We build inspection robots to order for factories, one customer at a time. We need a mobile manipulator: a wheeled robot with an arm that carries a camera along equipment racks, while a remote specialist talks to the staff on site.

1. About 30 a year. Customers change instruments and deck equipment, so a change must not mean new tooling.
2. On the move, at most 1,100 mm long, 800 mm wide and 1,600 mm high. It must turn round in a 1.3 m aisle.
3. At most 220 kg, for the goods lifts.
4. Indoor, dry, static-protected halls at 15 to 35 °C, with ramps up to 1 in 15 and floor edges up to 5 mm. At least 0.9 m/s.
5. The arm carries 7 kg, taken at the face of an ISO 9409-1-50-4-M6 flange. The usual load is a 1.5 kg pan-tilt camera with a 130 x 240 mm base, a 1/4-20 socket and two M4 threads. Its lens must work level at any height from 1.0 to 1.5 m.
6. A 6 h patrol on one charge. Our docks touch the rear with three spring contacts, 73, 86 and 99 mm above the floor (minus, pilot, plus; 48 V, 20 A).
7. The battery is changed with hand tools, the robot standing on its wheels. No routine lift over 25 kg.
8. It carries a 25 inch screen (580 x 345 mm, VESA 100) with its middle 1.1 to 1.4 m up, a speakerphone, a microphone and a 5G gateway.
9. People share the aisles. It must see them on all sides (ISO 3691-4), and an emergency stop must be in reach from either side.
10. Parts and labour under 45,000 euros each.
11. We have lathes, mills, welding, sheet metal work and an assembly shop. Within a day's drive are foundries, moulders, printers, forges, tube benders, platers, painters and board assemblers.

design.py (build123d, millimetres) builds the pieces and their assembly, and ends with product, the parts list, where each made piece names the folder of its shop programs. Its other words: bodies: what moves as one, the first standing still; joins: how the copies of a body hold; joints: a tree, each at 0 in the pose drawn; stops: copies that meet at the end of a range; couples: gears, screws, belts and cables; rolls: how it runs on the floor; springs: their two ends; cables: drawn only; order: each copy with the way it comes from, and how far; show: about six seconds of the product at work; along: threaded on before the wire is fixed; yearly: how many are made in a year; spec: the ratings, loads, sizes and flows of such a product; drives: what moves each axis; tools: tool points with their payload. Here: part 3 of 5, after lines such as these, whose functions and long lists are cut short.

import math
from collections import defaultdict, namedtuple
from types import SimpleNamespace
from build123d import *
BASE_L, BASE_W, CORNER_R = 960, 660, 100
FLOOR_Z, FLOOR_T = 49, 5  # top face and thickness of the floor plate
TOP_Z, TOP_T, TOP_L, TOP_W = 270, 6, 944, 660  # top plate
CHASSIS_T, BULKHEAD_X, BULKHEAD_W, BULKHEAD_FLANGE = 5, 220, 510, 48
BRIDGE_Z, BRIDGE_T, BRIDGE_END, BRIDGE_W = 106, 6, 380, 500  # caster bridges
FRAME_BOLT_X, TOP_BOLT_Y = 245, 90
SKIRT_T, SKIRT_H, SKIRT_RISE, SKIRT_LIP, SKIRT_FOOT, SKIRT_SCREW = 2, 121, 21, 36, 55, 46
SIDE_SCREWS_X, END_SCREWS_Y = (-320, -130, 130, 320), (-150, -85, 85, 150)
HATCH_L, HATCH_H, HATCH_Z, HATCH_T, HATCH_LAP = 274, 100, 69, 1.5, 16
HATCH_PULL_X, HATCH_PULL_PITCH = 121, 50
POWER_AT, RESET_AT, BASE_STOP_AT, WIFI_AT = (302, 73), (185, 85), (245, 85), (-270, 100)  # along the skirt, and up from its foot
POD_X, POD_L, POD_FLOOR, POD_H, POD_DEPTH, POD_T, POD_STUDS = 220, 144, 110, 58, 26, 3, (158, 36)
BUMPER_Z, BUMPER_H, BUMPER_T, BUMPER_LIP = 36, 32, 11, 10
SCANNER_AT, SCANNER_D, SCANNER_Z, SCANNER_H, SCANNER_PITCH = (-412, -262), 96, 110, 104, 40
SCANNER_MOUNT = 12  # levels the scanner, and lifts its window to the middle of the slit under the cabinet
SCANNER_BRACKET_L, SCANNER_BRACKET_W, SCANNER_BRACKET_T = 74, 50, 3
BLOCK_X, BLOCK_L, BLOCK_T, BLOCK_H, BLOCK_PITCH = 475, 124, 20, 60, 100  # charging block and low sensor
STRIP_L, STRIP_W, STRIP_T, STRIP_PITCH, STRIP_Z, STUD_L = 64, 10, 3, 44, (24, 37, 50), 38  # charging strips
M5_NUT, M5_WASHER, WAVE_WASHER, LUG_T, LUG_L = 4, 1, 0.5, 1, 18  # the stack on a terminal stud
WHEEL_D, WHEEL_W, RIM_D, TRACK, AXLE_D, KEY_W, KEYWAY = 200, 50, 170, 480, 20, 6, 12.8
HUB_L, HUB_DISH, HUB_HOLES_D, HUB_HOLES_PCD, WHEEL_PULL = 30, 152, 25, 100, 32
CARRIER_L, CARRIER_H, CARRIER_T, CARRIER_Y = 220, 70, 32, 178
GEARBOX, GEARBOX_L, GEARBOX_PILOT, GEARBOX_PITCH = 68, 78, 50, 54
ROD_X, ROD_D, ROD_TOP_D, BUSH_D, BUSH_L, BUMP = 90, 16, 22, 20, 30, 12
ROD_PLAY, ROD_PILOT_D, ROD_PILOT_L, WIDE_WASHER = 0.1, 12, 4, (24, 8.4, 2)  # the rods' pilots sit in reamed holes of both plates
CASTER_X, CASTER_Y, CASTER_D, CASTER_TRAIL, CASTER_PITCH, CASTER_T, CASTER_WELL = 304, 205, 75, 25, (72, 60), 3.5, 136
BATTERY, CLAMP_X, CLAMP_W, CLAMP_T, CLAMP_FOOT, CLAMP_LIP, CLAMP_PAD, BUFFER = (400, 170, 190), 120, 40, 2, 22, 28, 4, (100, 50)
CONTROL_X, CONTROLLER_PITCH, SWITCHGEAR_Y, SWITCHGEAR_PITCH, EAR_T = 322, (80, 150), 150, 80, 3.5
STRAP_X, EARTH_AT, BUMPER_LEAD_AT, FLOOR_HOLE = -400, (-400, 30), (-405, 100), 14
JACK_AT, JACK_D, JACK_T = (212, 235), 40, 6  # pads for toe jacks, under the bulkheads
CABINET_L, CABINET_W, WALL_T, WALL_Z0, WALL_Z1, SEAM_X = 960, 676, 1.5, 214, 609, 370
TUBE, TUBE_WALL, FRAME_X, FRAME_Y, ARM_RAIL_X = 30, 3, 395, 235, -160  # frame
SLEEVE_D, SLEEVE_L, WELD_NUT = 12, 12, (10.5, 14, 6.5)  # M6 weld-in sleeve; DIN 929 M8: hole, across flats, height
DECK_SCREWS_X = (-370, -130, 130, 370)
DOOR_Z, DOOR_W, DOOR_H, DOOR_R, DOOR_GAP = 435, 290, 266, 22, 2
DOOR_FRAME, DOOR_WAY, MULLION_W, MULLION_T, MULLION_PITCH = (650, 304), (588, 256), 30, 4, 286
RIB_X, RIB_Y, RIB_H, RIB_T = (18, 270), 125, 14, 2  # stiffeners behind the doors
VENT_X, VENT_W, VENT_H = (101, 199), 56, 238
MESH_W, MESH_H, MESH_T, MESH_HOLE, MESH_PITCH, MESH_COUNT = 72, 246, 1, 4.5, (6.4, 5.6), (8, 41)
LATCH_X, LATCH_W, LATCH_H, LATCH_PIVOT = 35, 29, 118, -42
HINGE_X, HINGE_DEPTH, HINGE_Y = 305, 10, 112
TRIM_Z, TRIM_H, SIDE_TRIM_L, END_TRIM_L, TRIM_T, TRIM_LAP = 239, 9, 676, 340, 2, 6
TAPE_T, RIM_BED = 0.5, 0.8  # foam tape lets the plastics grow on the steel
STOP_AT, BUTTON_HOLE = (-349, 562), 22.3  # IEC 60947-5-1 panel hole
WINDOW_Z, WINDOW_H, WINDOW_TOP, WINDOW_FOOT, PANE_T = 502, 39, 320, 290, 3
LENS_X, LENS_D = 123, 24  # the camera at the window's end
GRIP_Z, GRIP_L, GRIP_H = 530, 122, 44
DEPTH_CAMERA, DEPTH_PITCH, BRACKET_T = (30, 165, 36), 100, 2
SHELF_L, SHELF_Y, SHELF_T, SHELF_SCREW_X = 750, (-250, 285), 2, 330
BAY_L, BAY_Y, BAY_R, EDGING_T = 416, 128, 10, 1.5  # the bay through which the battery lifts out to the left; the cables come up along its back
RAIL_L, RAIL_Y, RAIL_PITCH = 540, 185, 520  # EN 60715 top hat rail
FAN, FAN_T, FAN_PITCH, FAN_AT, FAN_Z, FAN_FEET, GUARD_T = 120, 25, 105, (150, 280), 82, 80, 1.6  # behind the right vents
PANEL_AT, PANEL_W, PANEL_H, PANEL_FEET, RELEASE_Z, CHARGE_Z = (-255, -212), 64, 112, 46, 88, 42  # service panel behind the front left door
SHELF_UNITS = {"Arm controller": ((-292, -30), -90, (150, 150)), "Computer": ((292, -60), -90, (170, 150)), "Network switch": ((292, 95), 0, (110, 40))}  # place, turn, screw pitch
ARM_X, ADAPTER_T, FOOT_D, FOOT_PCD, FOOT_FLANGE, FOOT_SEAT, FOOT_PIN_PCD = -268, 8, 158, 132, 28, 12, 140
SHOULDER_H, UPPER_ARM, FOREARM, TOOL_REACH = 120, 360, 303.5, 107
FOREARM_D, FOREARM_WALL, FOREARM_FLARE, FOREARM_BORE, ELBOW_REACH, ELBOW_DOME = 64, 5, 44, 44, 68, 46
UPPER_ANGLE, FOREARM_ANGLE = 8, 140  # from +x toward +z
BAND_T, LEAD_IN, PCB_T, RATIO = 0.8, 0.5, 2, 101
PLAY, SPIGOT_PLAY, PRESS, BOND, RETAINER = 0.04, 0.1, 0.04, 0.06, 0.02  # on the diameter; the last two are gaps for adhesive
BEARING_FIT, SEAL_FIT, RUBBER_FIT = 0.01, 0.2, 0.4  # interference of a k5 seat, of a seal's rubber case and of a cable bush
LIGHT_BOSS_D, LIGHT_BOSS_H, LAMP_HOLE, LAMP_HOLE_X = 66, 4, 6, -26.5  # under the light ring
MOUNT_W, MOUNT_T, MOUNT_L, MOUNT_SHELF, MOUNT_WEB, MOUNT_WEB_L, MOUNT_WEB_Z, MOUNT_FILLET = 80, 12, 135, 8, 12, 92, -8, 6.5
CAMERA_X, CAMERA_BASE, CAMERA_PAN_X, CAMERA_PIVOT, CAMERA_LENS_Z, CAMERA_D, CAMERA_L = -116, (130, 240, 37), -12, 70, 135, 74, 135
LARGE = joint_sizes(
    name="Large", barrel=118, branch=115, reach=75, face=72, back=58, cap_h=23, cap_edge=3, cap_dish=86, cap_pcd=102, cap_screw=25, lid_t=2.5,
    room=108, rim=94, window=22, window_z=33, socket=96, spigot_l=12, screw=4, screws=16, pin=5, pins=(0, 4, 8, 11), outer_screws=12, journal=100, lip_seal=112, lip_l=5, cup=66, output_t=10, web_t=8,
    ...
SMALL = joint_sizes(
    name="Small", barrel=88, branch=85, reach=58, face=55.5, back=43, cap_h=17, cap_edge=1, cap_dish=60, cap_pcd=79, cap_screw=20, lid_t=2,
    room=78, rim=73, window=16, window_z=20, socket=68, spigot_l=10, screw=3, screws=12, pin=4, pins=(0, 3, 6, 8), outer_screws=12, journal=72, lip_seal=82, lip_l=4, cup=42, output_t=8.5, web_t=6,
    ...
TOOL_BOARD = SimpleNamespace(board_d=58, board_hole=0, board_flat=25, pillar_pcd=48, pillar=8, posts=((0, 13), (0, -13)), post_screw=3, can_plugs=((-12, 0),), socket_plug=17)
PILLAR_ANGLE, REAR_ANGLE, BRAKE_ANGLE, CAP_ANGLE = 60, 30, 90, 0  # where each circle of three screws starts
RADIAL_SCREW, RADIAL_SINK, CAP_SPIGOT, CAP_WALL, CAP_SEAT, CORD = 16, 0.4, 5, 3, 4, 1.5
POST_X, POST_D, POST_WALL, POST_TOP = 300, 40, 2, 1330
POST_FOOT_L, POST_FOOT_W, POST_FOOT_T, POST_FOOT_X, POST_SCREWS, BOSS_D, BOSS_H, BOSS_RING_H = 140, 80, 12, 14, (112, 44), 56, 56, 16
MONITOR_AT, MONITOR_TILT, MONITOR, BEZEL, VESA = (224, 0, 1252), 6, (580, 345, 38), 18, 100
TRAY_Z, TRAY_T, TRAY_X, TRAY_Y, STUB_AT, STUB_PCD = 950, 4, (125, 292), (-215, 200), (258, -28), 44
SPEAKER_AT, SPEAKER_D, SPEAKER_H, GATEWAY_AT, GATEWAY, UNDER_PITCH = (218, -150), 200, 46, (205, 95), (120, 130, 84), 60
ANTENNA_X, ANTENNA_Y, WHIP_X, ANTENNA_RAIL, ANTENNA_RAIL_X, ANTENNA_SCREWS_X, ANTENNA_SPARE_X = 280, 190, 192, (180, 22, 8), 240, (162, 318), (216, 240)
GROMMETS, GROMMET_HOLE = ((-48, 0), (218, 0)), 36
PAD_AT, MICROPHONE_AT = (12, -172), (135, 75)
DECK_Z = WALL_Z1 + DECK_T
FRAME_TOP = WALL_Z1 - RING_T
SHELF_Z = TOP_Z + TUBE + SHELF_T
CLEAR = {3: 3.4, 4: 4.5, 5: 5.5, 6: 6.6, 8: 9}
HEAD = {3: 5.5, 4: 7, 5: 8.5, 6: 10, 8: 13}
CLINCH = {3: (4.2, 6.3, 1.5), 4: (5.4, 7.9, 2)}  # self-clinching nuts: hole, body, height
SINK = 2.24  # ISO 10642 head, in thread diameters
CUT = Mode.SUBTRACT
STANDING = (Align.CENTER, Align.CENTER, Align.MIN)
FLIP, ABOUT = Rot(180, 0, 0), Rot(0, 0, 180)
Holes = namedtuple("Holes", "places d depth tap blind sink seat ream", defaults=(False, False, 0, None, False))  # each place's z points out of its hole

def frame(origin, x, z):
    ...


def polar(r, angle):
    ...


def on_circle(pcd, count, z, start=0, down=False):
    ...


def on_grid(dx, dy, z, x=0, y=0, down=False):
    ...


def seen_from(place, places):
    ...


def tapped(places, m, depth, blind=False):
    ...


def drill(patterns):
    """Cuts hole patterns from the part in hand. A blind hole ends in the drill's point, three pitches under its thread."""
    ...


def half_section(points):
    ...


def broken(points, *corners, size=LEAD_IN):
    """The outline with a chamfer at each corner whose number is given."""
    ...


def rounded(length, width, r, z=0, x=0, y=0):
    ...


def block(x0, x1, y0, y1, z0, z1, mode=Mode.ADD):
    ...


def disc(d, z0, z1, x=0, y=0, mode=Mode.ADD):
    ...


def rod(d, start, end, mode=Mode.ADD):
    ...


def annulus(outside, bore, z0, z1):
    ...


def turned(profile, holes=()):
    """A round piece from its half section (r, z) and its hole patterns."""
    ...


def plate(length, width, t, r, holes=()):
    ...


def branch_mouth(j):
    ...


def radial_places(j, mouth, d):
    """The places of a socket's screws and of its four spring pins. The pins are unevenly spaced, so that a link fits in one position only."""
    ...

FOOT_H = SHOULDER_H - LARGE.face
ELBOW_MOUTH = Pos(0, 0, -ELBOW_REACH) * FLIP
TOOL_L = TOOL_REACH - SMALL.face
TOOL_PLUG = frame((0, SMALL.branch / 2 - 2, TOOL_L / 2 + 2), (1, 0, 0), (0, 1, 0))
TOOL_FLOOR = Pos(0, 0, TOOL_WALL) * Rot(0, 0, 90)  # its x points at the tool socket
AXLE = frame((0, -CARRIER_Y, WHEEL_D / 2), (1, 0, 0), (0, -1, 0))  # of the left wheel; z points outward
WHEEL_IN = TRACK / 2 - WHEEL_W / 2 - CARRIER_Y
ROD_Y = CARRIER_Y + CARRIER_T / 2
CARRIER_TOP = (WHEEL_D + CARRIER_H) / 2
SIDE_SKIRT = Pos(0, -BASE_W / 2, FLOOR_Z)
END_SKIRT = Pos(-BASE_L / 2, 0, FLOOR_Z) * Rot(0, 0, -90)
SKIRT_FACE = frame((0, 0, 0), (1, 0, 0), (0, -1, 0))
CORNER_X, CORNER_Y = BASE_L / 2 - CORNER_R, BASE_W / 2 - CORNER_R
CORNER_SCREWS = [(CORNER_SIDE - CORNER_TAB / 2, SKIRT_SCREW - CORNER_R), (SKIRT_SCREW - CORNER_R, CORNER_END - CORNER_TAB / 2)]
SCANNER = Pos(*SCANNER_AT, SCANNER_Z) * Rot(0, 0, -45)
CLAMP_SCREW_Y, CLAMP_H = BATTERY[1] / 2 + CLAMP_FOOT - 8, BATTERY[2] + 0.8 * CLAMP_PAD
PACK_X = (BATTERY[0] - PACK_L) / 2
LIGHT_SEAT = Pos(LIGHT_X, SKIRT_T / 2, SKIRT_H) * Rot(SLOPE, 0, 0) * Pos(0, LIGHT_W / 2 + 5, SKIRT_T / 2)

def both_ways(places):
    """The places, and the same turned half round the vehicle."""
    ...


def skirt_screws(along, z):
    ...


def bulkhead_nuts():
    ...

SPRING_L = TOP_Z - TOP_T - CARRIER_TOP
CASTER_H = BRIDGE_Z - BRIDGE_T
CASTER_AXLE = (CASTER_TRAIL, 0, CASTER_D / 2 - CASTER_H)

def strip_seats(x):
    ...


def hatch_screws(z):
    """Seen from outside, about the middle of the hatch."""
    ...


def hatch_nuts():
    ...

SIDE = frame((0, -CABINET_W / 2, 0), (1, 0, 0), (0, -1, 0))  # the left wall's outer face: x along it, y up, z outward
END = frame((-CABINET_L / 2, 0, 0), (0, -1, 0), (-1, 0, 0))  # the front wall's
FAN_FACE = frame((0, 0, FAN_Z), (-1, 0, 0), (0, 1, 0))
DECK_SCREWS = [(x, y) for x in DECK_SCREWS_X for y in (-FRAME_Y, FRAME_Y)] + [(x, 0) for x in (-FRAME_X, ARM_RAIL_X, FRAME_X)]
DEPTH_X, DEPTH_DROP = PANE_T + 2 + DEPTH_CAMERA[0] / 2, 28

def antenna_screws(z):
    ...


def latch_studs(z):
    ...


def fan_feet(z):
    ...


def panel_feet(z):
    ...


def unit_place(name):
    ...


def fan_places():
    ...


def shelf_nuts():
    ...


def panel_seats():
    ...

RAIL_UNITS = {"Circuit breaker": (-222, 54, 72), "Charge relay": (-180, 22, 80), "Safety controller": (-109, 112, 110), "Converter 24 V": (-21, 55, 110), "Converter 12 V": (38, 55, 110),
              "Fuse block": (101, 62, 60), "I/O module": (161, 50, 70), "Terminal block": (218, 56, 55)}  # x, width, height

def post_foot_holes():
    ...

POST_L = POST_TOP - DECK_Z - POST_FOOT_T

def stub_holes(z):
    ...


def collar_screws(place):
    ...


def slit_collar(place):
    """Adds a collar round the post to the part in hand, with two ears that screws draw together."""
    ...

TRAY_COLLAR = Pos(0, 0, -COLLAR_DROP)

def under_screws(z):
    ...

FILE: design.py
MONITOR_PLACE = Pos(*MONITOR_AT) * Rot(0, MONITOR_TILT, 0) * frame((0, 0, 0), (0, -1, 0), (-1, 0, 0))  # the screen's middle; z toward the viewer
MONITOR_COLLAR = MONITOR_PLACE.inverse() * Pos(POST_X, 0, MONITOR_AT[2] - 5)
VESA_T = 3


def vesa_holes():
    return [tapped(on_grid(VESA, VESA, -MONITOR[2], down=True), 4, 10)]  # VESA MIS-D 100


def make_monitor():
    width, height, depth = MONITOR
    with BuildPart() as monitor:
        extrude(rounded(width, height, 5), -16)
        loft([rounded(width - 60, height - 50, 20, -16), rounded(width - 220, height - 130, 20, -depth)])
        block(BEZEL - width / 2, width / 2 - BEZEL, BEZEL + 5 - height / 2, height / 2 - BEZEL + 3, -3, 0, CUT)
        with Locations((width / 2 - 75, 10 - height / 2, 0)):  # keys
            with GridLocations(20, 0, 5, 1):
                Box(11, 4, 1.6)
        drill(vesa_holes())
    return monitor.part


def make_screen():
    width, height, _ = MONITOR
    with BuildPart() as screen:
        block(BEZEL + 1 - width / 2, width / 2 - BEZEL - 1, BEZEL + 6 - height / 2, height / 2 - BEZEL + 2, -3, -1.5)
    return screen.part


def make_monitor_head():
    """VESA plate and pole clamp, in the monitor's frame."""
    back = -MONITOR[2] - VESA_T
    with BuildPart() as head:
        extrude(rounded(VESA + 18, VESA + 18, 9, back), VESA_T)
        block(-20, 20, -22, 22, back - 24, back)
        slit_collar(MONITOR_COLLAR)
        drill([Holes(on_grid(VESA, VESA, back + VESA_T), CLEAR[4], VESA_T)])
    return head.part


def antenna_rail_holes():
    t = ANTENNA_RAIL[2]
    return [Holes([Pos(x - ANTENNA_RAIL_X, 0, t) for x in ANTENNA_SCREWS_X], CLEAR[4], t, sink=SINK * 4), tapped([Pos(x - ANTENNA_RAIL_X, 0, t) for x in (ANTENNA_X, WHIP_X)], 8, t),
            Holes([Pos(x - ANTENNA_RAIL_X, 0, t) for x in ANTENNA_SPARE_X], CLEAR[6], t)]


def make_antenna_rail():
    return plate(*ANTENNA_RAIL, 3, antenna_rail_holes())


def make_antenna_base():
    return turned([(0, -10), (4, -10), (4, 0), (7, 0), (7, 8), (9.5, 9), (9.5, 22), (8, 23), (8, 28), (10.5, 30), (10.5, 86), (0, 86)])


def make_antenna_rod():
    return turned(broken([(0, 86), (10, 86), (10, TRAY_Z - DECK_Z - 10), (0, TRAY_Z - DECK_Z - 10)], 2, size=2))


def make_whip_antenna():
    return turned([(0, -10), (4, -10), (4, 0), (5.5, 0), (5.5, 24), (4.5, 26), (4, 134), (0, 138, -4)])


def make_grommet(hole, t, wall):
    r = hole / 2
    return turned([(r - wall, -t), (r + RUBBER_FIT, -t), (r + RUBBER_FIT, 0), (r + 2 * wall + 1, 0), (r + 2 * wall - 1, wall), (r - wall, wall)])


def egg(length, d, place):
    """Adds an ellipsoid that lies along the z of place."""
    with BuildSketch(Plane.XZ) as half:
        Ellipse(d / 2, length / 2)
        split(bisect_by=Plane.YZ)
    with Locations(place):
        add(Solid.revolve(half.sketch.face(), 360, Axis.Z))


def make_game_pad_grips():
    """The dark lower shell, with grips, sticks and keys."""
    with BuildPart() as grips:
        extrude(rounded(120, 54, 12, 20, 0, -5), 14)
        block(-36, 36, -8, 20, 0, 22)  # battery box
        for s in (-1, 1):
            egg(108, 46, Location(Plane((s * 58, -24, 23), z_dir=(s * 0.22, -1, -0.24))))
            disc(9, 30, 57, s * 22, -22)
            disc(20, 57, 61, s * 22, -22)
        block(-56, -32, 2, 10, 30, 53)
        block(-48, -40, -6, 18, 30, 53)
        with Locations((44, 6, 30)):
            with PolarLocations(11, 4):
                Cylinder(4.5, 23, align=STANDING)
        block(-100, 100, -100, 100, -20, 0, CUT)
    return grips.part


def make_game_pad():
    grips = make_game_pad_grips()
    with BuildPart() as pad:
        with BuildSketch(Plane.XY.offset(30)):
            SlotOverall(150, 64)
            with Locations((0, -22)):
                SlotOverall(84, 40)
        extrude(amount=20)
        fillet(pad.edges().group_by(Axis.Z)[-1], 6)
        add(grips, mode=CUT)
    return pad.part


def make_microphone():
    with BuildPart() as microphone:
        loft([rounded(150, 104, 40), rounded(150, 104, 40, 10), rounded(104, 70, 30, 34, -12)], ruled=True)
        extrude(rounded(36, 36, 4, 34, -24), 4)
        for y in (-14, 14):  # keys
            extrude(rounded(14, 18, 3, 34, 18, y), 1.5)
        disc(15, 34, 90, -24)
        with BuildLine() as neck:
            FilletPolyline((-24, 0, 90), (-24, 0, 150), (150, -10, 170), (150, -10, 250), radius=35)
        with BuildSketch(Plane.XY.offset(90)):
            with Locations((-24, 0)):
                Circle(3.5)
        sweep(path=neck.line)
        egg(62, 36, Pos(150, -10, 274))
    return microphone.part


def make_cable_strap(d):
    """A strap round a link, without the eye that carries the camera's lead."""
    with BuildPart() as strap:
        revolve(half_section(annulus(d + 4, d, -7, 7)), Axis.Z)
    return strap.part


def make_strap_eye(d):
    with BuildPart() as eye:
        block(d / 2 + 2, d / 2 + 8, -6, 6, -8, 8)
        rod(5, (d / 2 + 8, 0, 0), (d / 2 + 27, 0, 0))
        with Locations((d / 2 + 38, 0, 0)):
            Torus(11, 2.2)
    return eye.part


# ---------------------------------------------------------------- pieces: standard parts
def socket_recess(across, top, depth):
    with BuildSketch(Plane.XY.offset(top - depth)) as hexagon:
        RegularPolygon(across / 2, 6, major_radius=False)
    return hexagon.sketch


def make_screw(standard, m, length):
    r, tip = m / 2, min(0.12 * m, 0.6)
    head, top, key, depth = {
        "ISO4762": ([(r, 0), (HEAD[m] / 2, 0), (HEAD[m] / 2, 0.9 * m), (HEAD[m] / 2 - 0.09 * m, m)], m, 0.8 * m, 0.55 * m),
        "ISO10642": ([(r, r - SINK * r), (SINK * r, 0)], 0, 0.64 * m, 0.4 * m),
        "ISO7380": ([(r, 0), (0.95 * m, 0), (0.95 * m, 0.08 * m), (0.39 * m, 0.55 * m, -1.1 * m)], 0.55 * m, 0.64 * m, 0.35 * m)}[standard]
    with BuildPart() as screw:
        revolve(half_section([(0, -length), (r - tip, -length), (r, tip - length), *head, (0, top)]), Axis.Z)
        extrude(socket_recess(key, top, depth), depth, mode=CUT)
    return screw.part


def make_hex_screw(m, length, across, height):
    with BuildPart() as screw:
        revolve(half_section(broken([(0, -length), (m / 2, -length), (m / 2, 0), (0, 0)], 1, size=0.12 * m)), Axis.Z)
        extrude(socket_recess(across, height, height), height)
    return screw.part


def make_washer(outside, bore, t):
    return turned(annulus(outside, bore, 0, t))


def make_nut(m, across, height):
    with BuildPart() as nut:
        extrude(socket_recess(across, height, height), height)
        disc(m, 0, height, mode=CUT)
    return nut.part


def make_lock_nut(m, across, height, overall):
    with BuildPart() as nut:
        extrude(socket_recess(across, height, height), height)
        revolve(half_section([(0, height), (0.47 * across, height), (0.47 * across, overall - 0.4), (0.4 * across, overall), (0, overall)]), Axis.Z)
        disc(m, 0, overall, mode=CUT)
    return nut.part


def make_clinch_nut(m):
    hole, body, height = CLINCH[m]
    return turned([(m / 2, -0.9), (hole / 2, -0.9), (hole / 2, 0), (body / 2, 0), (body / 2, height), (m / 2, height)])


def make_weld_nut():
    hole, across, height = WELD_NUT
    with BuildPart() as nut:
        extrude(socket_recess(across, height, height), height)
        disc(hole - 0.1, -0.9, 0)
        disc(8, -0.9, height, mode=CUT)
    return nut.part


def make_sleeve(d, m, length):
    return turned(annulus(d, m, -length, 0))


def make_dowel(d, length):
    return turned(broken([(0, 0), (d / 2, 0), (d / 2, length), (0, length)], 1, 2, size=0.6))


def make_spring_pin(d):
    """Coiled, as it sits in its hole."""
    return turned(broken(annulus(d + PRESS, 0.6 * d, -RADIAL_SCREW, 0), 1, 2, size=0.4))


def make_stud():
    return turned([(0, 0), (1.5, 0), (1.5, 10), (0, 10)])


# ---------------------------------------------------------------- where each copy stands, and the order in which they go together
PLACES, BODIES, SCREWS = defaultdict(list), defaultdict(list, chassis=[]), {}
JOINS, JOINTS, STOPS, COUPLES, DRIVES, SPRINGS, WHEELS, ORDER = ([] for _ in range(8))
UP, DOWN = [0, 0, 1], [0, 0, -1]
SIDES = (("left", Location()), ("right", ABOUT))
# Screws into metal go in with medium thread lock, unless they have a lock nut
SCREW_NAME = {"ISO4762": "Cap screw {}, thread lock", "ISO10642": "Countersunk screw {}", "ISO7380": "Button screw {}", "ISO4017": "Hexagon screw {}"}


def point(place, x=0, y=0, z=0):
    return [round(v, 3) for v in (place * Pos(x, y, z)).position]


def way(place, x=0, y=0, z=1):
    return [round(v, 6) for v in ((place * Pos(x, y, z)).position - place.position).normalized()]


def put(piece, place=Location(), body="chassis"):
    PLACES[piece].append(place)
    BODIES[body].append(f"{piece}-{len(PLACES[piece])}")
    return BODIES[body][-1]


def step(copies, direction=UP, travel=60):
    return {"put": [copies] if isinstance(copies, str) else list(copies), "from": direction, "travel": travel}


def slid(copies, *moves):
    """Comes in by several straight moves, listed from its place outward."""
    return {"put": [copies] if isinstance(copies, str) else list(copies), "path": [list(move) for move in moves]}


def group(name, steps, direction=UP, travel=60):
    return [{"group": name, "steps": steps}, step("@" + name, direction, travel)]


def join(how, first, *others):
    JOINS.extend([first, other, how] for other in others)


def screws(standard, m, length, places, body="chassis", spare=10):
    """Puts a screw at each place, and gives a step for each way that they are driven."""
    name, by_way = SCREW_NAME[standard].format(f"M{m}x{length}"), defaultdict(list)
    SCREWS[name] = (standard, m, length)
    for place in places:
        by_way[tuple(way(place))].append(put(name, place, body))
    return [step(copies, list(direction), length + spare) for direction, copies in by_way.items()]


def fix(how, sheet, piece, places, body="chassis"):
    """Presses or welds a copy into a sheet at each place. A stud comes from behind the place, all others from where its z points."""
    copies = [put(piece, place, body) for place in places]
    join(how, sheet, *copies)
    return step(copies, way(places[0], z=-1 if "stud" in piece else 1), 20)


def nuts(m, places, body="chassis"):
    return step([put(f"Lock nut M{m}", place, body) for place in places], way(places[0]), 20)


def hinge(name, on, moves, place, axis=(0, 0, 1), **more):
    JOINTS.append({"name": name, "type": "hinge", "on": on, "moves": moves, "at": point(place), "axis": way(place, *axis), **more})


def fit_button(kind, place, panel, height, names=("button body", "button head")):
    """A 22 mm fitting from the front, and its ring nut from behind."""
    parts = [put(f"{kind} {names[0]}", place), put(f"{kind} {names[1]}", place * Pos(0, 0, height))]
    return [step(parts, way(place)), step(put("Button nut", place * Pos(0, 0, -panel)), way(place, z=-1), 45)]


def fit_lug(place):
    """On a stud's first nut: the lug, a wave washer and a second nut. Only metal carries the contact's pressure."""
    stack = (("Ring lug M5", 0), ("Wave washer M5", LUG_T), ("Brass nut M5", LUG_T + WAVE_WASHER))
    return [step(put(name, place * Pos(0, 0, M5_NUT + z)), way(place), 20) for name, z in stack]

def fit_chassis():
    floor = put("Floor plate", Pos(0, 0, FLOOR_Z))
    ORDER.append({"put": [floor]})
    for _, turn in SIDES:
        bulkhead, bridge = put("Bulkhead", turn * Pos(BULKHEAD_X, 0, FLOOR_Z)), put("Caster bridge", turn * Pos(CASTER_X, 0, BRIDGE_Z))
        bracket = put("Scanner bracket", turn * SCANNER)
        join("weld", floor, bulkhead, bridge, bracket)  # MIG fillets
        join("weld", bulkhead, bridge)
        ORDER.extend([step(bridge, UP, 230), *group(bulkhead.lower(), [{"put": [bulkhead]}, fix("weld", bulkhead, "Weld nut M8", seen_from(PLACES["Bulkhead"][-1], bulkhead_nuts()))], UP, 230),
                      step(bracket, UP, 230)])
    earth = Pos(*EARTH_AT, FLOOR_Z) * Rot(0, 0, 90)
    stud = put("Earth stud", earth)
    join("weld", floor, stud)
    ORDER.extend([step(stud), fix("weld", floor, "Jack pad", on_grid(2 * JACK_AT[0], 2 * JACK_AT[1], FLOOR_Z - FLOOR_T, down=True)), step(put("Brass nut M5", earth), UP, 20), *fit_lug(earth)])
    for k, (_, turn) in enumerate(SIDES, 1):
        seat = turn * frame((BULKHEAD_X - CHASSIS_T, 0, FLOOR_Z + 15 + BUFFER[1] / 2), (0, 1, 0), (-1, 0, 0))
        buffer = put("Battery buffer", seat)
        join("glue", f"Bulkhead-{k}", buffer)
        ORDER.append(step(buffer, way(seat), 30))
    ORDER.append(fix("press", floor, "Floor grommet", both_ways([Pos(*BUMPER_LEAD_AT, FLOOR_Z)])))
    for k, place in enumerate(on_grid(2 * CASTER_X, 2 * CASTER_Y, CASTER_H), 1):
        axle = place * Pos(CASTER_AXLE) * Rot(90, 0, 0)
        parts = [put("Caster plate", place), put("Caster fork", place, f"caster fork {k}"), put("Caster wheel", axle, f"caster wheel {k}")]
        hinge(f"caster swivel {k}", "chassis", f"caster fork {k}", place * Pos(0, 0, -12))
        hinge(f"caster wheel {k}", f"caster fork {k}", f"caster wheel {k}", axle)
        WHEELS.append([f"caster wheel {k}", parts[2]])
        ORDER.extend([step(parts, DOWN, 120), *screws("ISO4762", 6, 10, seen_from(place, on_grid(*CASTER_PITCH, -CASTER_T, down=True)))])
    under = Pos(STRAP_X, 0, FLOOR_Z - FLOOR_T)
    ORDER.extend([step(put("Antistatic strap", under), DOWN), *screws("ISO4762", 5, 8, [under * Pos(0, 0, -2) * FLIP])])
    for name, x, y in (("Vehicle controller", -1, 0), ("Wheel drive", 1, 0), ("Contactor", 1, -1), ("Contactor", 1, 1), ("Horn", -1, -1), ("Fuse holder", -1, 1)):
        place, pitch = Pos(x * (CASTER_X if y else CONTROL_X), y * SWITCHGEAR_Y, BRIDGE_Z), (0, SWITCHGEAR_PITCH) if y else CONTROLLER_PITCH
        ORDER.extend([step(put(name, place), UP, 180), *screws("ISO4762", 4, 8, seen_from(place, on_grid(*pitch, EAR_T)))])
    for _, turn in SIDES:
        ORDER.extend([step(put("Scanner mount", turn * SCANNER), UP, 120), step(put("Laser scanner", turn * SCANNER * Pos(0, 0, SCANNER_MOUNT)), UP, 120),
                      *screws("ISO4762", 5, 25, seen_from(turn * SCANNER, on_grid(SCANNER_PITCH, 0, -SCANNER_BRACKET_T, down=True)))])
    rear = Pos(BLOCK_X - BLOCK_T / 2, 0, FLOOR_Z)
    steps = [{"put": [put("Charging block", rear)]}]
    for seat, live in zip(seen_from(rear, strip_seats(BLOCK_T / 2)), (1, 0, 1)):
        strip, heads = put("Charging strip", seat), seen_from(seat, [Pos(s * STRIP_PITCH / 2, 0, STRIP_T) * Rot(0, 0, 90 - 90 * s) * FLIP for s in (-1, 1)])
        studs, backs = [put("Terminal stud", p) for p in heads], [p * Pos(0, 0, STRIP_T + BLOCK_T) for p in heads]
        join("solder", strip, *studs)  # with silver solder, and ground flush
        steps += [*group(strip.lower(), [{"put": [strip]}, step(studs, way(seat, z=-1), 20)], way(seat)), step([put("Washer M5", p) for p in backs], way(seat, z=-1), 20),
                  step([put("Brass nut M5", p * Pos(0, 0, M5_WASHER)) for p in backs], way(seat, z=-1), 20), *fit_lug(backs[live] * Pos(0, 0, M5_WASHER))]
    ORDER.extend([*group("charging contacts", steps, UP, 80), step(put("Obstacle sensor", ABOUT * rear), UP, 80),
                  *screws("ISO4762", 5, 16, both_ways(seen_from(rear, on_grid(0, BLOCK_PITCH, -FLOOR_T, down=True))))])


def washered(places):
    """The screws of the guide rods, on wide washers."""
    return [step([put("Wide washer M8", p) for p in places], way(places[0]), 20), *screws("ISO4762", 8, 20, [p * Pos(0, 0, WIDE_WASHER[2]) for p in places])]


def fit_drive(side, turn):
    """Gives the steps of the wheel, which goes on last, from below."""
    axle, body, wheel = turn * AXLE, f"{side} carrier", f"{side} wheel"
    hub_at, outward = axle * Pos(0, 0, WHEEL_IN), way(axle)
    carrier, motor, shaft = put("Drive carrier", axle, body), put("Gear motor", axle, body), put("Gear motor shaft", axle, wheel)
    steps = [{"put": [carrier]}]
    for z, direction in ((CARRIER_TOP - BUSH_L, UP), (CARRIER_TOP - CARRIER_H, DOWN)):
        bushes = [put("Guide bush", turn * p, body) for p in on_grid(2 * ROD_X, 0, z, 0, -ROD_Y)]
        join("press", carrier, *bushes)
        steps.append(step(bushes, direction))
    hub, tyre = put("Wheel hub", hub_at, wheel), put("Tyre", hub_at, wheel)
    join("glue", hub, tyre)  # the tread is cast on the primed hub by a wheel maker
    steps += [step([motor, shaft], way(axle, z=-1), 90), *screws("ISO4762", 6, 35, seen_from(axle, on_grid(GEARBOX_PITCH, GEARBOX_PITCH, CARRIER_T - 7)), body)]
    feet = seen_from(turn, on_grid(2 * ROD_X, 0, FLOOR_Z, 0, -ROD_Y))
    rods, seats = [put("Guide rod", p) for p in feet], [p * Pos(0, 0, CARRIER_TOP - FLOOR_Z) for p in feet]
    springs = [put("Drive spring", p, body) for p in seats]
    SPRINGS.extend({"copy": copy, "from": [body, point(p)], "to": ["chassis", point(p, z=SPRING_L)]} for copy, p in zip(springs, seats))
    ORDER.extend([*group(f"{side} drive", steps, UP, 280), step(rods, UP, 230), *washered([p * Pos(0, 0, -FLOOR_T) * FLIP for p in feet]), step(springs, UP, 140)])
    droop = FLOOR_Z + CARRIER_H - CARRIER_TOP
    JOINTS.append({"name": f"{side} suspension", "type": "slide", "on": "chassis", "moves": body, "at": point(feet[0], z=WHEEL_D / 2 - FLOOR_Z), "axis": UP, "range": [droop, BUMP]})
    STOPS.extend([{"joint": f"{side} suspension", "at": droop, "between": [carrier, "Floor plate-1"]}, {"joint": f"{side} suspension", "at": BUMP, "between": [carrier, rods[0]]}])
    hinge(wheel, body, wheel, axle)
    WHEELS.append([wheel, tyre])
    DRIVES.append({"joint": wheel, "by": [motor, shaft], "rated": 20, "peak": 58, "speed": 600, "brake": True})
    return [{"group": wheel, "steps": [{"put": [hub]}, step(tyre, outward)]}, slid("@" + wheel, [WHEEL_PULL * c for c in outward], (0, 0, -WHEEL_D - 20)),
            step(put("Wheel washer", hub_at * Pos(0, 0, HUB_L), wheel), outward), *screws("ISO4762", 8, 20, [hub_at * Pos(0, 0, HUB_L + 3)], wheel)]


def fit_bumper():
    halves = [put("Bumper", turn * Pos(0, 0, BUMPER_Z)) for _, turn in SIDES]
    join("glue", "Floor plate-1", *halves)
    ORDER.extend([step(halves[0], [-1, 0, 0], 520), step(halves[1], [1, 0, 0], 520)])
    for _, turn in SIDES:
        place = turn * Pos(10, -BASE_W / 2 - BUMPER_T, BUMPER_Z + BUMPER_H / 2) * SKIRT_FACE
        splice = put("Bumper splice", place)
        join("glue", splice, *halves)
        ORDER.append(step(splice, way(place)))


def hang_skirt(name, steps, outward, feet):
    """A skirt passes under the cabinet, drops in behind the bumper, and is screwed from below; a flat ratchet reaches its screws while the robot stands on its wheels."""
    ORDER.extend([{"group": name, "steps": steps}, slid("@" + name, (0, 0, BUMPER_Z + BUMPER_H - FLOOR_Z + 0.5), [200 * c for c in outward]),
                  *screws("ISO4017", 4, 10, [Pos(*point(p)[:2], FLOOR_Z - FLOOR_T) * FLIP for p in feet])])


def fit_skirts():
    for side, turn in SIDES:
        place = turn * SIDE_SKIRT
        face, outward, feet = place * SKIRT_FACE, way(place, 0, -1, 0), seen_from(place, skirt_screws(SIDE_SCREWS_X, SKIRT_T))
        skirt, light, hatch_at = put(f"{side.title()} skirt", place), put("Light bar", place * LIGHT_SEAT), face * Pos(0, HATCH_Z)
        join("glue", skirt, light)  # by the foam tape on its back
        steps = [{"put": [skirt]}, fix("press", skirt, "Clinch nut M4", feet), fix("press", skirt, "Clinch nut M3", seen_from(place, hatch_nuts())), step(light, way(place * LIGHT_SEAT))]
        hatch = [{"put": [put("Hatch" if side == "left" else "Name hatch", hatch_at)]}]
        if side == "left":
            pull = hatch_at * Pos(HATCH_PULL_X - 10, 0, HATCH_T)
            hatch += [step(put("Hatch pull", pull), outward), *screws("ISO7380", 3, 6, seen_from(pull, on_grid(0, HATCH_PULL_PITCH, -HATCH_T, down=True)))]
            steps += [*group("hatch", hatch, outward), *fit_button("Power", face * Pos(*POWER_AT), SKIRT_T, 6)]
        else:
            pod, aerial = face * Pos(POD_X, RESET_AT[1]), face * Pos(*WIFI_AT)
            steps += [fix("press", skirt, "Clinch stud M3x10", seen_from(pod, on_grid(*POD_STUDS, 0, down=True))), step(hatch[0]["put"], outward),
                      step(put("Control pod", pod * Pos(0, 0, -SKIRT_T)), way(face, z=-1)), nuts(3, seen_from(pod, on_grid(*POD_STUDS, -SKIRT_T - POD_T, down=True))),
                      *fit_button("Reset", face * Pos(*RESET_AT, -SKIRT_T - POD_DEPTH), POD_T, 6), *fit_button("Base stop", face * Pos(*BASE_STOP_AT, -SKIRT_T - POD_DEPTH), POD_T, 3),
                      step(put("Wi-Fi antenna", aerial), outward), step(put("Thin nut M6", aerial * Pos(0, 0, -SKIRT_T) * FLIP), way(face, z=-1), 20)]
        hang_skirt(f"{side} skirt", steps + screws("ISO7380", 3, 6, seen_from(hatch_at, hatch_screws(HATCH_T))), outward, feet)
        place = turn * END_SKIRT
        skirt, feet = put("End skirt", place), seen_from(place, skirt_screws(END_SCREWS_Y, SKIRT_T))
        hang_skirt(skirt.lower(), [{"put": [skirt]}, fix("press", skirt, "Clinch nut M4", feet)], way(place, 0, -1, 0), feet)
        for name, s in (("Scanner corner", 1), ("Plain corner", -1)):
            place = turn * Pos(-s * CORNER_X, -CORNER_Y, FLOOR_Z)
            corner, feet = put(name, place), [place * Pos(s * x, y) * FLIP for x, y in CORNER_SCREWS]
            hang_skirt(corner.lower(), [{"put": [corner]}, fix("press", corner, "Insert M4", feet)], way(place, -s, -1, 0), feet)  # the inserts melt their way in


def fit_frame():
    low, high, across = TOP_Z + TUBE / 2, FRAME_TOP - TUBE / 2, Rot(0, 0, 90)
    bottom, ties = [put("Bottom rail", p) for p in on_grid(0, 2 * FRAME_Y, low)], [put("Cross rail", p * across) for p in on_grid(2 * FRAME_X, 0, low)]
    posts = [put("Frame post", p * Rot(0, 90, 0)) for p in on_grid(2 * FRAME_X, 2 * FRAME_Y, (low + high) / 2)]
    top, beams = [put("Top rail", p) for p in on_grid(0, 2 * FRAME_Y, high)], [put("Cross rail", Pos(x, 0, high) * across) for x in (-FRAME_X, ARM_RAIL_X, FRAME_X)]
    for k in (0, 1):
        join("weld", bottom[k], *ties, *posts[k::2])  # MIG, in a jig
        join("weld", top[k], *beams, *posts[k::2])
    steps = [{"put": bottom}, step(ties), step(posts), step(top), step(beams)]
    for rail, y in zip(bottom, (-FRAME_Y, FRAME_Y)):
        steps.insert(1, fix("weld", rail, "Sleeve M6", on_grid(2 * SHELF_SCREW_X, 0, TOP_Z + TUBE, 0, y)))
    for rail, xs, y in (*((r, DECK_SCREWS_X, y) for r, y in zip(top, (-FRAME_Y, FRAME_Y))), *((r, [x], 0) for r, x in zip(beams, (-FRAME_X, ARM_RAIL_X, FRAME_X)))):
        steps.append(fix("weld", rail, "Sleeve M6", [Pos(x, y, FRAME_TOP) for x in xs]))  # ground flush
    ORDER.extend([step(put("Top plate", Pos(0, 0, TOP_Z))), *screws("ISO4762", 8, 40, on_grid(2 * FRAME_BOLT_X, 2 * TOP_BOLT_Y, TOP_Z)),  # these long screws draw it down on the springs
                  *washered(on_grid(2 * ROD_X, 2 * ROD_Y, TOP_Z)), *group("frame", steps), *screws("ISO4762", 8, 25, on_grid(2 * FRAME_BOLT_X, 2 * FRAME_Y, TOP_Z + TUBE_WALL), spare=TUBE)])


def fit_battery():
    """Its two packs go in the way that they are changed: in at the left side, and down through the shelf's bay and the top plate."""
    for x in (-PACK_X, PACK_X):
        ORDER.append(slid(put("Battery", Pos(x, 0, FLOOR_Z)), (0, 0, SHELF_Z + 10 - FLOOR_Z), (0, -CABINET_W, 0)))
    for place in both_ways(on_grid(2 * CLAMP_X, 0, FLOOR_Z, 0, -BATTERY[1] / 2)):
        clamp, pad = put("Battery clamp", place), put("Battery pad", place)
        join("glue", clamp, pad)
        ORDER.extend(group(clamp.lower(), [{"put": [clamp]}, step(pad, DOWN, 10)], UP, FRAME_TOP))
    ORDER.extend(screws("ISO4762", 5, 8, on_grid(2 * CLAMP_X, 2 * CLAMP_SCREW_Y, FLOOR_Z + CLAMP_T)))


def fit_shelf():
    shelf, edging, rail_at = put("Shelf", Pos(0, 0, SHELF_Z)), put("Edging", Pos(0, BAY_Y, SHELF_Z)), Pos(0, RAIL_Y, SHELF_Z)
    join("glue", shelf, edging)
    steps = [{"put": [shelf]}, fix("press", shelf, "Clinch nut M4", seen_from(Pos(0, 0, SHELF_Z), shelf_nuts())), step(edging, [0, -1, 0], 20)]
    for name, (_, _, pitch) in SHELF_UNITS.items():
        place = Pos(0, 0, SHELF_Z) * unit_place(name)
        steps += [step(put(name, place), UP, 100), *screws("ISO4762", 4, 8, seen_from(place, on_grid(*pitch, EAR_T)))]
    panel = Pos(*PANEL_AT, SHELF_Z)
    steps += [step(put("Service panel", panel), UP, 100), *screws("ISO4762", 4, 8, seen_from(panel, panel_feet(BRACKET_T)))]
    release, charge = seen_from(panel, panel_seats())
    steps += [*fit_button("Brake release", release, BRACKET_T, 4, ("switch", "knob")), *fit_button("Charging", charge, BRACKET_T, 4, ("socket", "socket cover"))]
    rail, units = put("DIN rail", rail_at), [put(name, rail_at * Pos(x, 0)) for name, (x, _, _) in RAIL_UNITS.items()]
    join("clamp", rail, *units)
    steps += [step(rail, UP, 100), *screws("ISO4762", 4, 8, seen_from(rail_at, on_grid(RAIL_PITCH, 0, 1))), step(units, UP, 100)]
    for place in seen_from(Pos(0, 0, SHELF_Z), fan_places()):
        fan = place * FAN_FACE
        guards = [put("Fan guard", fan * Pos(0, 0, z)) for z in (FAN_T, -BRACKET_T - GUARD_T)]
        unit = [{"put": [put("Fan bracket", place)]}, step(put("Fan", fan), way(fan)), step(guards[0], way(fan)), step(guards[1], way(fan, z=-1)),
                *screws("ISO4762", 4, 40, seen_from(fan, on_grid(FAN_PITCH, FAN_PITCH, FAN_T + GUARD_T))), nuts(4, seen_from(fan, on_grid(FAN_PITCH, FAN_PITCH, -BRACKET_T - GUARD_T, down=True)))]
        steps += [*group(f"fan {len(PLACES['Fan'])}", unit, UP, 130), *screws("ISO4762", 4, 8, seen_from(place, fan_feet(BRACKET_T)))]
    ORDER.extend([{"group": "electronics", "steps": steps}, slid("@electronics", (0, 0, 12), (0, -CABINET_W, 0))])
    for s in (-1, 1):  # these screws come in from the side, under the top rails
        ORDER.append(slid(screws("ISO4762", 6, 10, on_grid(2 * SHELF_SCREW_X, 0, SHELF_Z, 0, s * FRAME_Y))[0]["put"], (0, 0, 20), (0, s * 120, 0)))


def fit_door(place, sills, mullion):
    """Gives the steps that come before the paint, and those that come after it."""
    k, outward, inward = len(PLACES["Door"]) + 1, way(place), way(place, z=-1)
    body, latch_at = f"door {k}", place * Pos(LATCH_X, 0)
    door, meshes = put("Door", place, body), [put("Vent mesh", place * Pos(x, 0, -WALL_T - MESH_T), body) for x in VENT_X]
    ribs = [put("Door rib", place * Pos(0, y, -WALL_T) * Rot(90, 0, 0), body) for y in (-RIB_Y, RIB_Y)]
    join("weld", door, *meshes, *ribs)  # spot and stitch welds
    before = group(body, [{"put": [door]}, fix("press", door, "Clinch stud M3x10", [p * FLIP for p in seen_from(latch_at, latch_studs(0))], body), step(meshes + ribs, inward)], outward)
    for pin in seen_from(place, on_grid(0, 2 * HINGE_Y, -HINGE_DEPTH, HINGE_X)):
        base, leaf = put("Hinge base", pin), put("Hinge leaf", pin, body)
        join("weld", sills, base)
        join("weld", door, leaf)
        before.append(step([base, leaf], inward))
    latch, cam = put("Latch", latch_at, body), put("Latch cam", latch_at * Pos(0, LATCH_PIVOT), f"latch {k}")
    hinge(body, "chassis", body, pin, (0, 1, 0), range=[0, 90], after={f"latch {k}": 90}, holds_by=[cam, mullion])
    hinge(f"latch {k}", body, f"latch {k}", latch_at * Pos(0, LATCH_PIVOT, -12), range=[0, 90], holds_by=[latch, cam])
    STOPS.extend([{"joint": body, "at": 0, "between": [door, sills]}, {"joint": body, "at": 90, "between": [leaf, base]},
                  *({"joint": f"latch {k}", "at": at, "between": [cam, latch]} for at in (0, 90))])
    return before, [step([latch, cam], inward), nuts(3, [p * FLIP for p in seen_from(latch_at, latch_studs(-WALL_T - 2))], body)]


def fit_shell():
    ring, front, rear = put("Top ring", Pos(0, 0, FRAME_TOP)), put("Front wall", Pos(-CABINET_L / 2, 0)), put("Rear wall", ABOUT * Pos(-CABINET_L / 2, 0))
    bracket_at = Pos(WALL_T - CABINET_L / 2, 0, WINDOW_Z - DEPTH_DROP)
    bracket = put("Sensor bracket", bracket_at)
    join("weld", ring, front, rear)  # TIG, ground flush
    join("weld", front, bracket)
    welding, fitting = [{"put": [ring]}, step(front, [-1, 0, 0], 150), step(rear, [1, 0, 0], 150), step(bracket, [1, 0, 0])], []
    for side, turn in SIDES:
        face, end = turn * SIDE, turn * END
        wall_at = face if side == "left" else face * Pos(0, 0, -WALL_T) * Rot(0, 180, 0)
        sills_at = face * Pos(0, DOOR_Z, -WALL_T)
        wall, sills, mullion = put("Side wall", wall_at), put("Door frame", sills_at), put("Mullion", sills_at * Pos(0, 0, -WALL_T - MULLION_T))
        join("weld", wall, ring, front, rear, sills)
        welding += [step(wall, way(face)), *group(sills.lower(), [{"put": [sills]}, fix("press", sills, "Clinch stud M3x10", seen_from(sills_at, on_grid(0, MULLION_PITCH, 0, down=True)))], way(face, z=-1))]
        fitting += [step(mullion, way(face, z=-1)), nuts(3, seen_from(sills_at, on_grid(0, MULLION_PITCH, -WALL_T - MULLION_T, down=True)))]
        for flip in (Location(), ABOUT):
            before, after = fit_door(face * Pos(0, DOOR_Z) * flip, sills, mullion)
            welding, fitting = welding + before, fitting + after
        for name, on, sheet in (("Side", face, wall), ("End", end, front if side == "left" else rear)):
            seat = on * Pos(0, TRIM_Z, -WALL_T - TAPE_T)
            tape, strip = put(f"{name} trim tape", seat), put(f"{name} trim strip", seat * Pos(0, 0, -TRIM_T))
            join("glue", tape, sheet, strip)
            fitting += [step(tape, way(on, z=-1)), step(strip, way(on, z=-1))]
        fitting += fit_button("Stop", face * Pos(STOP_AT[0] if side == "left" else -STOP_AT[0], STOP_AT[1]), WALL_T, 3)
    tape, pane = (put(name, END * Pos(0, 0, -WALL_T - TAPE_T)) for name in ("Window tape", "Sensor window"))
    grip, camera_at = put("Recessed grip", ABOUT * END * Pos(0, GRIP_Z)), bracket_at * Pos(DEPTH_X, 0)
    join("glue", tape, front, pane)
    lens = put("Front camera", END * Pos(LENS_X, WINDOW_Z, -WALL_T - TAPE_T - PANE_T))
    join("glue", pane, lens)
    join("snap", rear, grip)
    fitting += [step(tape, [1, 0, 0]), step(pane, [1, 0, 0]), step(lens, [1, 0, 0], 20), step(grip, [1, 0, 0]), step(put("Depth camera", camera_at), [1, 0, 0]),
                *screws("ISO4762", 4, 8, seen_from(camera_at, on_grid(0, DEPTH_PITCH, -BRACKET_T, down=True)))]
    deck, bed, rim = put("Deck", Pos(0, 0, WALL_Z1)), put("Rim tape", Pos(0, 0, WALL_Z1)), put("Rim", Pos(0, 0, WALL_Z1 + RIM_BED))
    join("glue", bed, ring, rim)
    ORDER.extend([*group("shell", welding + fitting, UP, 420), step(deck), *screws("ISO10642", 6, 25, [Pos(x, y, DECK_Z) for x, y in DECK_SCREWS]), step(bed), step(rim)])


def fit_deck():
    deck = Pos(0, 0, DECK_Z)
    grommets = [put("Grommet", deck * Pos(*at)) for at in GROMMETS]
    join("press", "Deck-1", *grommets)
    rails = [put("Antenna rail", p) for p in on_grid(0, 2 * ANTENNA_Y, DECK_Z, ANTENNA_RAIL_X)]
    ORDER.extend([step(grommets), step(rails), *screws("ISO10642", 4, 16, antenna_screws(DECK_Z + ANTENNA_RAIL[2]))])
    for y in (-ANTENNA_Y, ANTENNA_Y):
        place = deck * Pos(0, y, ANTENNA_RAIL[2])
        ORDER.extend([step([put(name, place * Pos(ANTENNA_X, 0)) for name in ("Antenna base", "Antenna rod")]), step(put("Whip antenna", place * Pos(WHIP_X, 0)))])
    foot_at = deck * Pos(POST_X, 0)
    foot, boss, post = put("Post foot", foot_at), *(put(name, foot_at * Pos(0, 0, POST_FOOT_T)) for name in ("Post boss", "Post"))
    ring = put("Post ring", foot_at * Pos(0, 0, POST_FOOT_T + BOSS_H))
    join("weld", foot, post, boss)
    join("press", post, ring)
    microphone, collar = put("Microphone", deck * Pos(*MICROPHONE_AT)), put("Tray collar", Pos(POST_X, 0, TRAY_Z))
    join("rests", microphone, "Deck-1")
    ORDER.extend([*group("post", [{"put": [foot]}, step(post), step(boss, UP, POST_L + 10)]), *screws("ISO10642", 6, 25, seen_from(foot_at, post_foot_holes()[0].places)), step(ring, UP, POST_L),
                  step(microphone, UP, 400), step(collar, UP, 520), *screws("ISO4762", 6, 20, collar_screws(Pos(POST_X, 0, TRAY_Z) * TRAY_COLLAR))])
    top = TRAY_Z + TRAY_T
    steps = [{"put": [put("Tray", Pos(0, 0, TRAY_Z))]}, step([put("Speakerphone", Pos(*SPEAKER_AT, top)), put("Gateway", Pos(*GATEWAY_AT, top))]), *screws("ISO7380", 4, 10, under_screws(TRAY_Z))]
    ORDER.extend([*group("tray", steps, UP, 400), *screws("ISO10642", 4, 10, seen_from(Pos(*STUB_AT), stub_holes(top)))])
    head, plug = put("Monitor head", MONITOR_PLACE), put("Post plug", Pos(POST_X, 0, POST_TOP))
    join("clamp", post, collar, head)
    join("press", post, plug)  # by ribs that fold over
    steps = [{"put": [put("Monitor", MONITOR_PLACE), put("Screen", MONITOR_PLACE)]}, step(head, way(MONITOR_PLACE, z=-1)),
             *screws("ISO7380", 4, 10, seen_from(MONITOR_PLACE, on_grid(VESA, VESA, -MONITOR[2] - VESA_T, down=True)))]
    ORDER.extend([*group("monitor", steps, UP, 280), *screws("ISO4762", 6, 20, collar_screws(MONITOR_PLACE * MONITOR_COLLAR)), step(plug)])


# The frames of the six housings, from the foot out
FOOT_AT = Pos(ARM_X, 0, DECK_Z + ADAPTER_T)
UPPER_WAY, FOREARM_WAY = (Vector(polar(1, a)[0], 0, polar(1, a)[1]) for a in (UPPER_ANGLE, FOREARM_ANGLE))
J1 = frame(point(FOOT_AT, z=SHOULDER_H), (0, -1, 0), (0, 0, 1))
J2 = frame(point(J1, LARGE.reach + LARGE.face), UPPER_WAY, (0, -1, 0))
J3 = frame(point(J2, UPPER_ARM), -UPPER_WAY, (0, -1, 0))
FOREARM_AT = frame(point(J3, z=-LARGE.face - ELBOW_REACH), FOREARM_WAY, (0, 1, 0))
J4 = frame(point(FOREARM_AT, FOREARM), -FOREARM_WAY, (0, 1, 0))
J5 = frame(point(J4, z=-SMALL.face - SMALL.reach), (0, 1, 0), (0, 0, -1))
J6 = frame(point(J5, z=-SMALL.face - SMALL.reach), (0, 0, -1), (1, 0, 0))
TOOL_AT = frame(point(J6, z=-TOOL_REACH), (0, 1, 0), (1, 0, 0))
CAMERA_AT = Pos(point(TOOL_AT)) * Pos(CAMERA_X, 0, MOUNT_W / 2)
UPPER_AT = J2 * branch_mouth(LARGE)
STRAPS = (("Upper arm", J2 * frame((UPPER_ARM / 2, 0, 0), (0, -1, 0), (1, 0, 0)), "upper arm"), ("Forearm", FOREARM_AT * frame((FOREARM / 2, 0, 0), (0, 0.4, 1), (1, 0, 0)), "forearm"))
Axle = namedtuple("Axle", "name size housing body socket output range")  # socket: the mouth that takes the joint's output flange, on the body named output
AXES = [Axle("J1", LARGE, J1, "shoulder", FOOT_AT * Pos(0, 0, FOOT_H), "chassis", [-270, 270]),
        Axle("J2", LARGE, J2, "upper arm", J1 * branch_mouth(LARGE), "shoulder", [-85 - UPPER_ANGLE, 265 - UPPER_ANGLE]),
        Axle("J3", LARGE, J3, "upper arm", FOREARM_AT * ELBOW_MOUTH, "forearm", [UPPER_ANGLE - FOREARM_ANGLE - 175, UPPER_ANGLE - FOREARM_ANGLE + 175]),
        Axle("J4", SMALL, J4, "forearm", J5 * branch_mouth(SMALL), "wrist 1", [-175, 175]),
        Axle("J5", SMALL, J5, "wrist 1", J6 * branch_mouth(SMALL), "wrist 2", [-270, 270]),
        Axle("J6", SMALL, J6, "wrist 2", TOOL_AT * Pos(0, 0, TOOL_L), "flange", [-270, 270])]


def build_joint(a):
    """One joint on the bench, and the steps that close it once it is wired. The flexspline is held by the housing, and the circular spline turns the output flange.
    Its zero is stored on the bench, in a jig that takes the pin holes of its spigot and its socket."""
    j, at, spin = a.size, a.housing, f"{a.name} rotor"
    out_at, rear, front = a.socket * Pos(0, 0, j.face), way(at), way(at, z=-1)
    fixed = lambda name, z=0: put(f"{j.name} {name}", at * Pos(0, 0, z), a.body)
    fast = lambda name, z=0: put(f"{j.name} {name}", at * Pos(0, 0, z), spin)
    slow = lambda name, z=0: put(f"{j.name} {name}", out_at * Pos(0, 0, z), a.output)
    housing, stator, front_flange, seal, shaft, rotor = fixed("housing"), fixed("stator"), fixed("front flange"), fixed("shaft seal"), fast("motor shaft"), fast("rotor")
    bearings = [[fast("bearing inner ring", z), fixed("bearing outer ring", z)] for z in (j.front_bearing, j.rear_bearing)]
    rear_flange, flexspline, wave = fixed("rear flange"), fixed("flexspline"), fast("wave generator")
    bush = put("Lead bush", at * Pos(j.lead_r, 0, j.brake), a.body)
    reducer = [flexspline, wave, slow("circular spline"), fixed("output bearing outer ring"), slow("output bearing inner ring")]
    lip, output, tip_seal, tube = fixed("lip seal"), slow("output flange"), slow("tip seal"), slow("cable tube")
    hub, tail = fast("brake hub"), [slow("tube bearing inner ring", j.tail), fast("tube bearing outer ring", j.tail)]
    brake, motor_code, output_code = [fixed("brake"), fast("brake disc")], fast("motor encoder ring"), slow("output encoder ring")
    join("glue", housing, stator)
    join("glue", shaft, rotor)
    join("press", tube, output, tail[0], output_code)
    join("press", shaft, wave, hub, bearings[0][0], bearings[1][0])  # hub and wave generator go on while the shaft's other end stands on an anvil
    join("press", hub, motor_code)  # before the gear goes in, so that the anvil still reaches the shaft
    join("glue", front_flange, bearings[0][1])  # retaining compound
    join("glue", rear_flange, bearings[1][1])
    join("glue", hub, tail[1])
    join("press", front_flange, seal)
    join("press", output, tip_seal)
    join("press", rear_flange, bush)
    join("press", housing, lip)
    pillars = [[put(f"Pillar M3x{length}", p, a.body) for p in seen_from(at, on_circle(j.pillar_pcd, 3, z, PILLAR_ANGLE))] for length, z in ((j.pillar, j.brake), (j.spacer, j.reader + PCB_T))]
    steps = [{"put": [housing]}, *group(f"{a.name} front flange", [{"put": [front_flange]}, step(seal, front)], front, 80), step(stator, rear, 100),
             *group(spin, [{"put": [shaft]}, step(rotor, rear, 80), step(bearings[0], front), step(bearings[1], rear)], rear, 140),
             step(rear_flange, rear), step(bush, rear), *screws("ISO4762", 3, 12, seen_from(at, on_circle(j.rear_pcd, 3, j.brake, REAR_ANGLE)), a.body), step(hub, rear),
             step(brake, rear), *screws("ISO4762", 3, j.brake_screw, seen_from(at, on_circle(j.brake_pcd, 3, j.brake + j.brake_l, BRAKE_ANGLE)), a.body), step(motor_code, rear),
             step(reducer, front), *screws("ISO4762", j.screw, j.outer_screw, seen_from(at, on_circle(j.outer_pcd, j.outer_screws, j.ring, down=True)), a.body), step(lip, front),
             *group(f"{a.name} output", [{"put": [output]}, step(tube, rear), step(tip_seal, rear, 140)], front, 150),
             *screws("ISO4762", j.screw, j.inner_screw, seen_from(out_at, on_circle(j.inner_pcd, j.screws, j.spline - j.web_t, down=True)), a.output), step(tail, rear),
             step(pillars[0], rear), step(fixed("encoder reader", j.reader), rear), step(pillars[1], rear), step(output_code, rear),
             step(fixed("driver board", j.board), rear), *screws("ISO7380", 3, 6, seen_from(at, on_circle(j.pillar_pcd, 3, j.board + PCB_T, PILLAR_ANGLE)), a.body)]
    cap = put("Light cap", at, a.body) if a.name == "J6" else fixed("cap")
    lid = [{"put": [cap]}, step(fixed("cap O-ring", j.back - CAP_SPIGOT / 2), front, 20)]
    if a.name == "J6":
        lamp, ring = [put(name, at, a.body) for name in ("LED ring", "Teach button")], put("Light O-ring", at * Pos(0, 0, j.top + LIGHT_BOSS_H / 2), a.body)
        join("glue", cap, *lamp)
        lid += [step(copy, rear) for copy in (*lamp, ring)]
    closing = [*group(f"{a.name} cap", lid, rear, 30), *screws("ISO4762", 3, j.cap_screw, seen_from(at, on_circle(j.cap_pcd, 3, j.top - CAP_SEAT, CAP_ANGLE)), a.body)]
    if a.name == "J6":
        light = put("Light ring", at, a.body)
        join("press", ring, light)
        closing.append(step(light, rear, 20))
    carried = a.name in ("J1", "J2")  # these two housings ride on the link that they move
    on, moves = (a.output, a.body) if carried else (a.body, a.output)
    hinge(a.name, on, moves, at * Pos(0, 0, (j.ring + j.brim) / 2), range=a.range)
    hinge(spin, a.body, spin, at)
    COUPLES.append({"follows": spin, "drive": a.name, "ratio": -RATIO if carried else RATIO, "between": [wave, flexspline if carried else reducer[2]], "unit": True})
    DRIVES.append({"joint": a.name, "by": [stator, rotor], "rated": j.rated, "peak": j.peak, "speed": 180, "brake": True})
    return steps, closing, housing, output


def close_socket(j, mouth, body, piece, spigot):
    """Spring pins and screws into the spigot, and the band over their heads."""
    band, (heads, ends) = put(f"{j.name} band", mouth, body), radial_places(j, mouth, j.band_seat - 2 * RADIAL_SINK)
    pins = [put(f"Spring pin {j.pin}x{RADIAL_SCREW}", place, body) for place in ends]
    join("glue", piece, band)
    join("press", piece, *pins)
    join("press", spigot, *pins)
    return [*(step(pin, way(place), 25) for pin, place in zip(pins, ends)), *screws("ISO10642", j.screw, RADIAL_SCREW, heads, body), {"put": [band], "in_place": "opened"}]

def fit_tool_flange(tool):
    floor, board = TOOL_AT * TOOL_FLOOR, TOOL_BOARD
    pillars = [put(f"Pillar M3x{board.pillar}", p, "flange") for p in seen_from(floor, on_circle(board.pillar_pcd, 3, 0, PILLAR_ANGLE))]
    return group("tool flange", [{"put": [tool]}, step(put("Tool socket", TOOL_AT * TOOL_PLUG, "flange")), step(pillars, way(floor)), step(put("Tool board", floor * Pos(0, 0, board.pillar), "flange"), way(floor)),
                                 *screws("ISO7380", 3, 6, seen_from(floor, on_circle(board.pillar_pcd, 3, board.pillar + PCB_T, PILLAR_ANGLE)), "flange")], way(J6, z=-1))
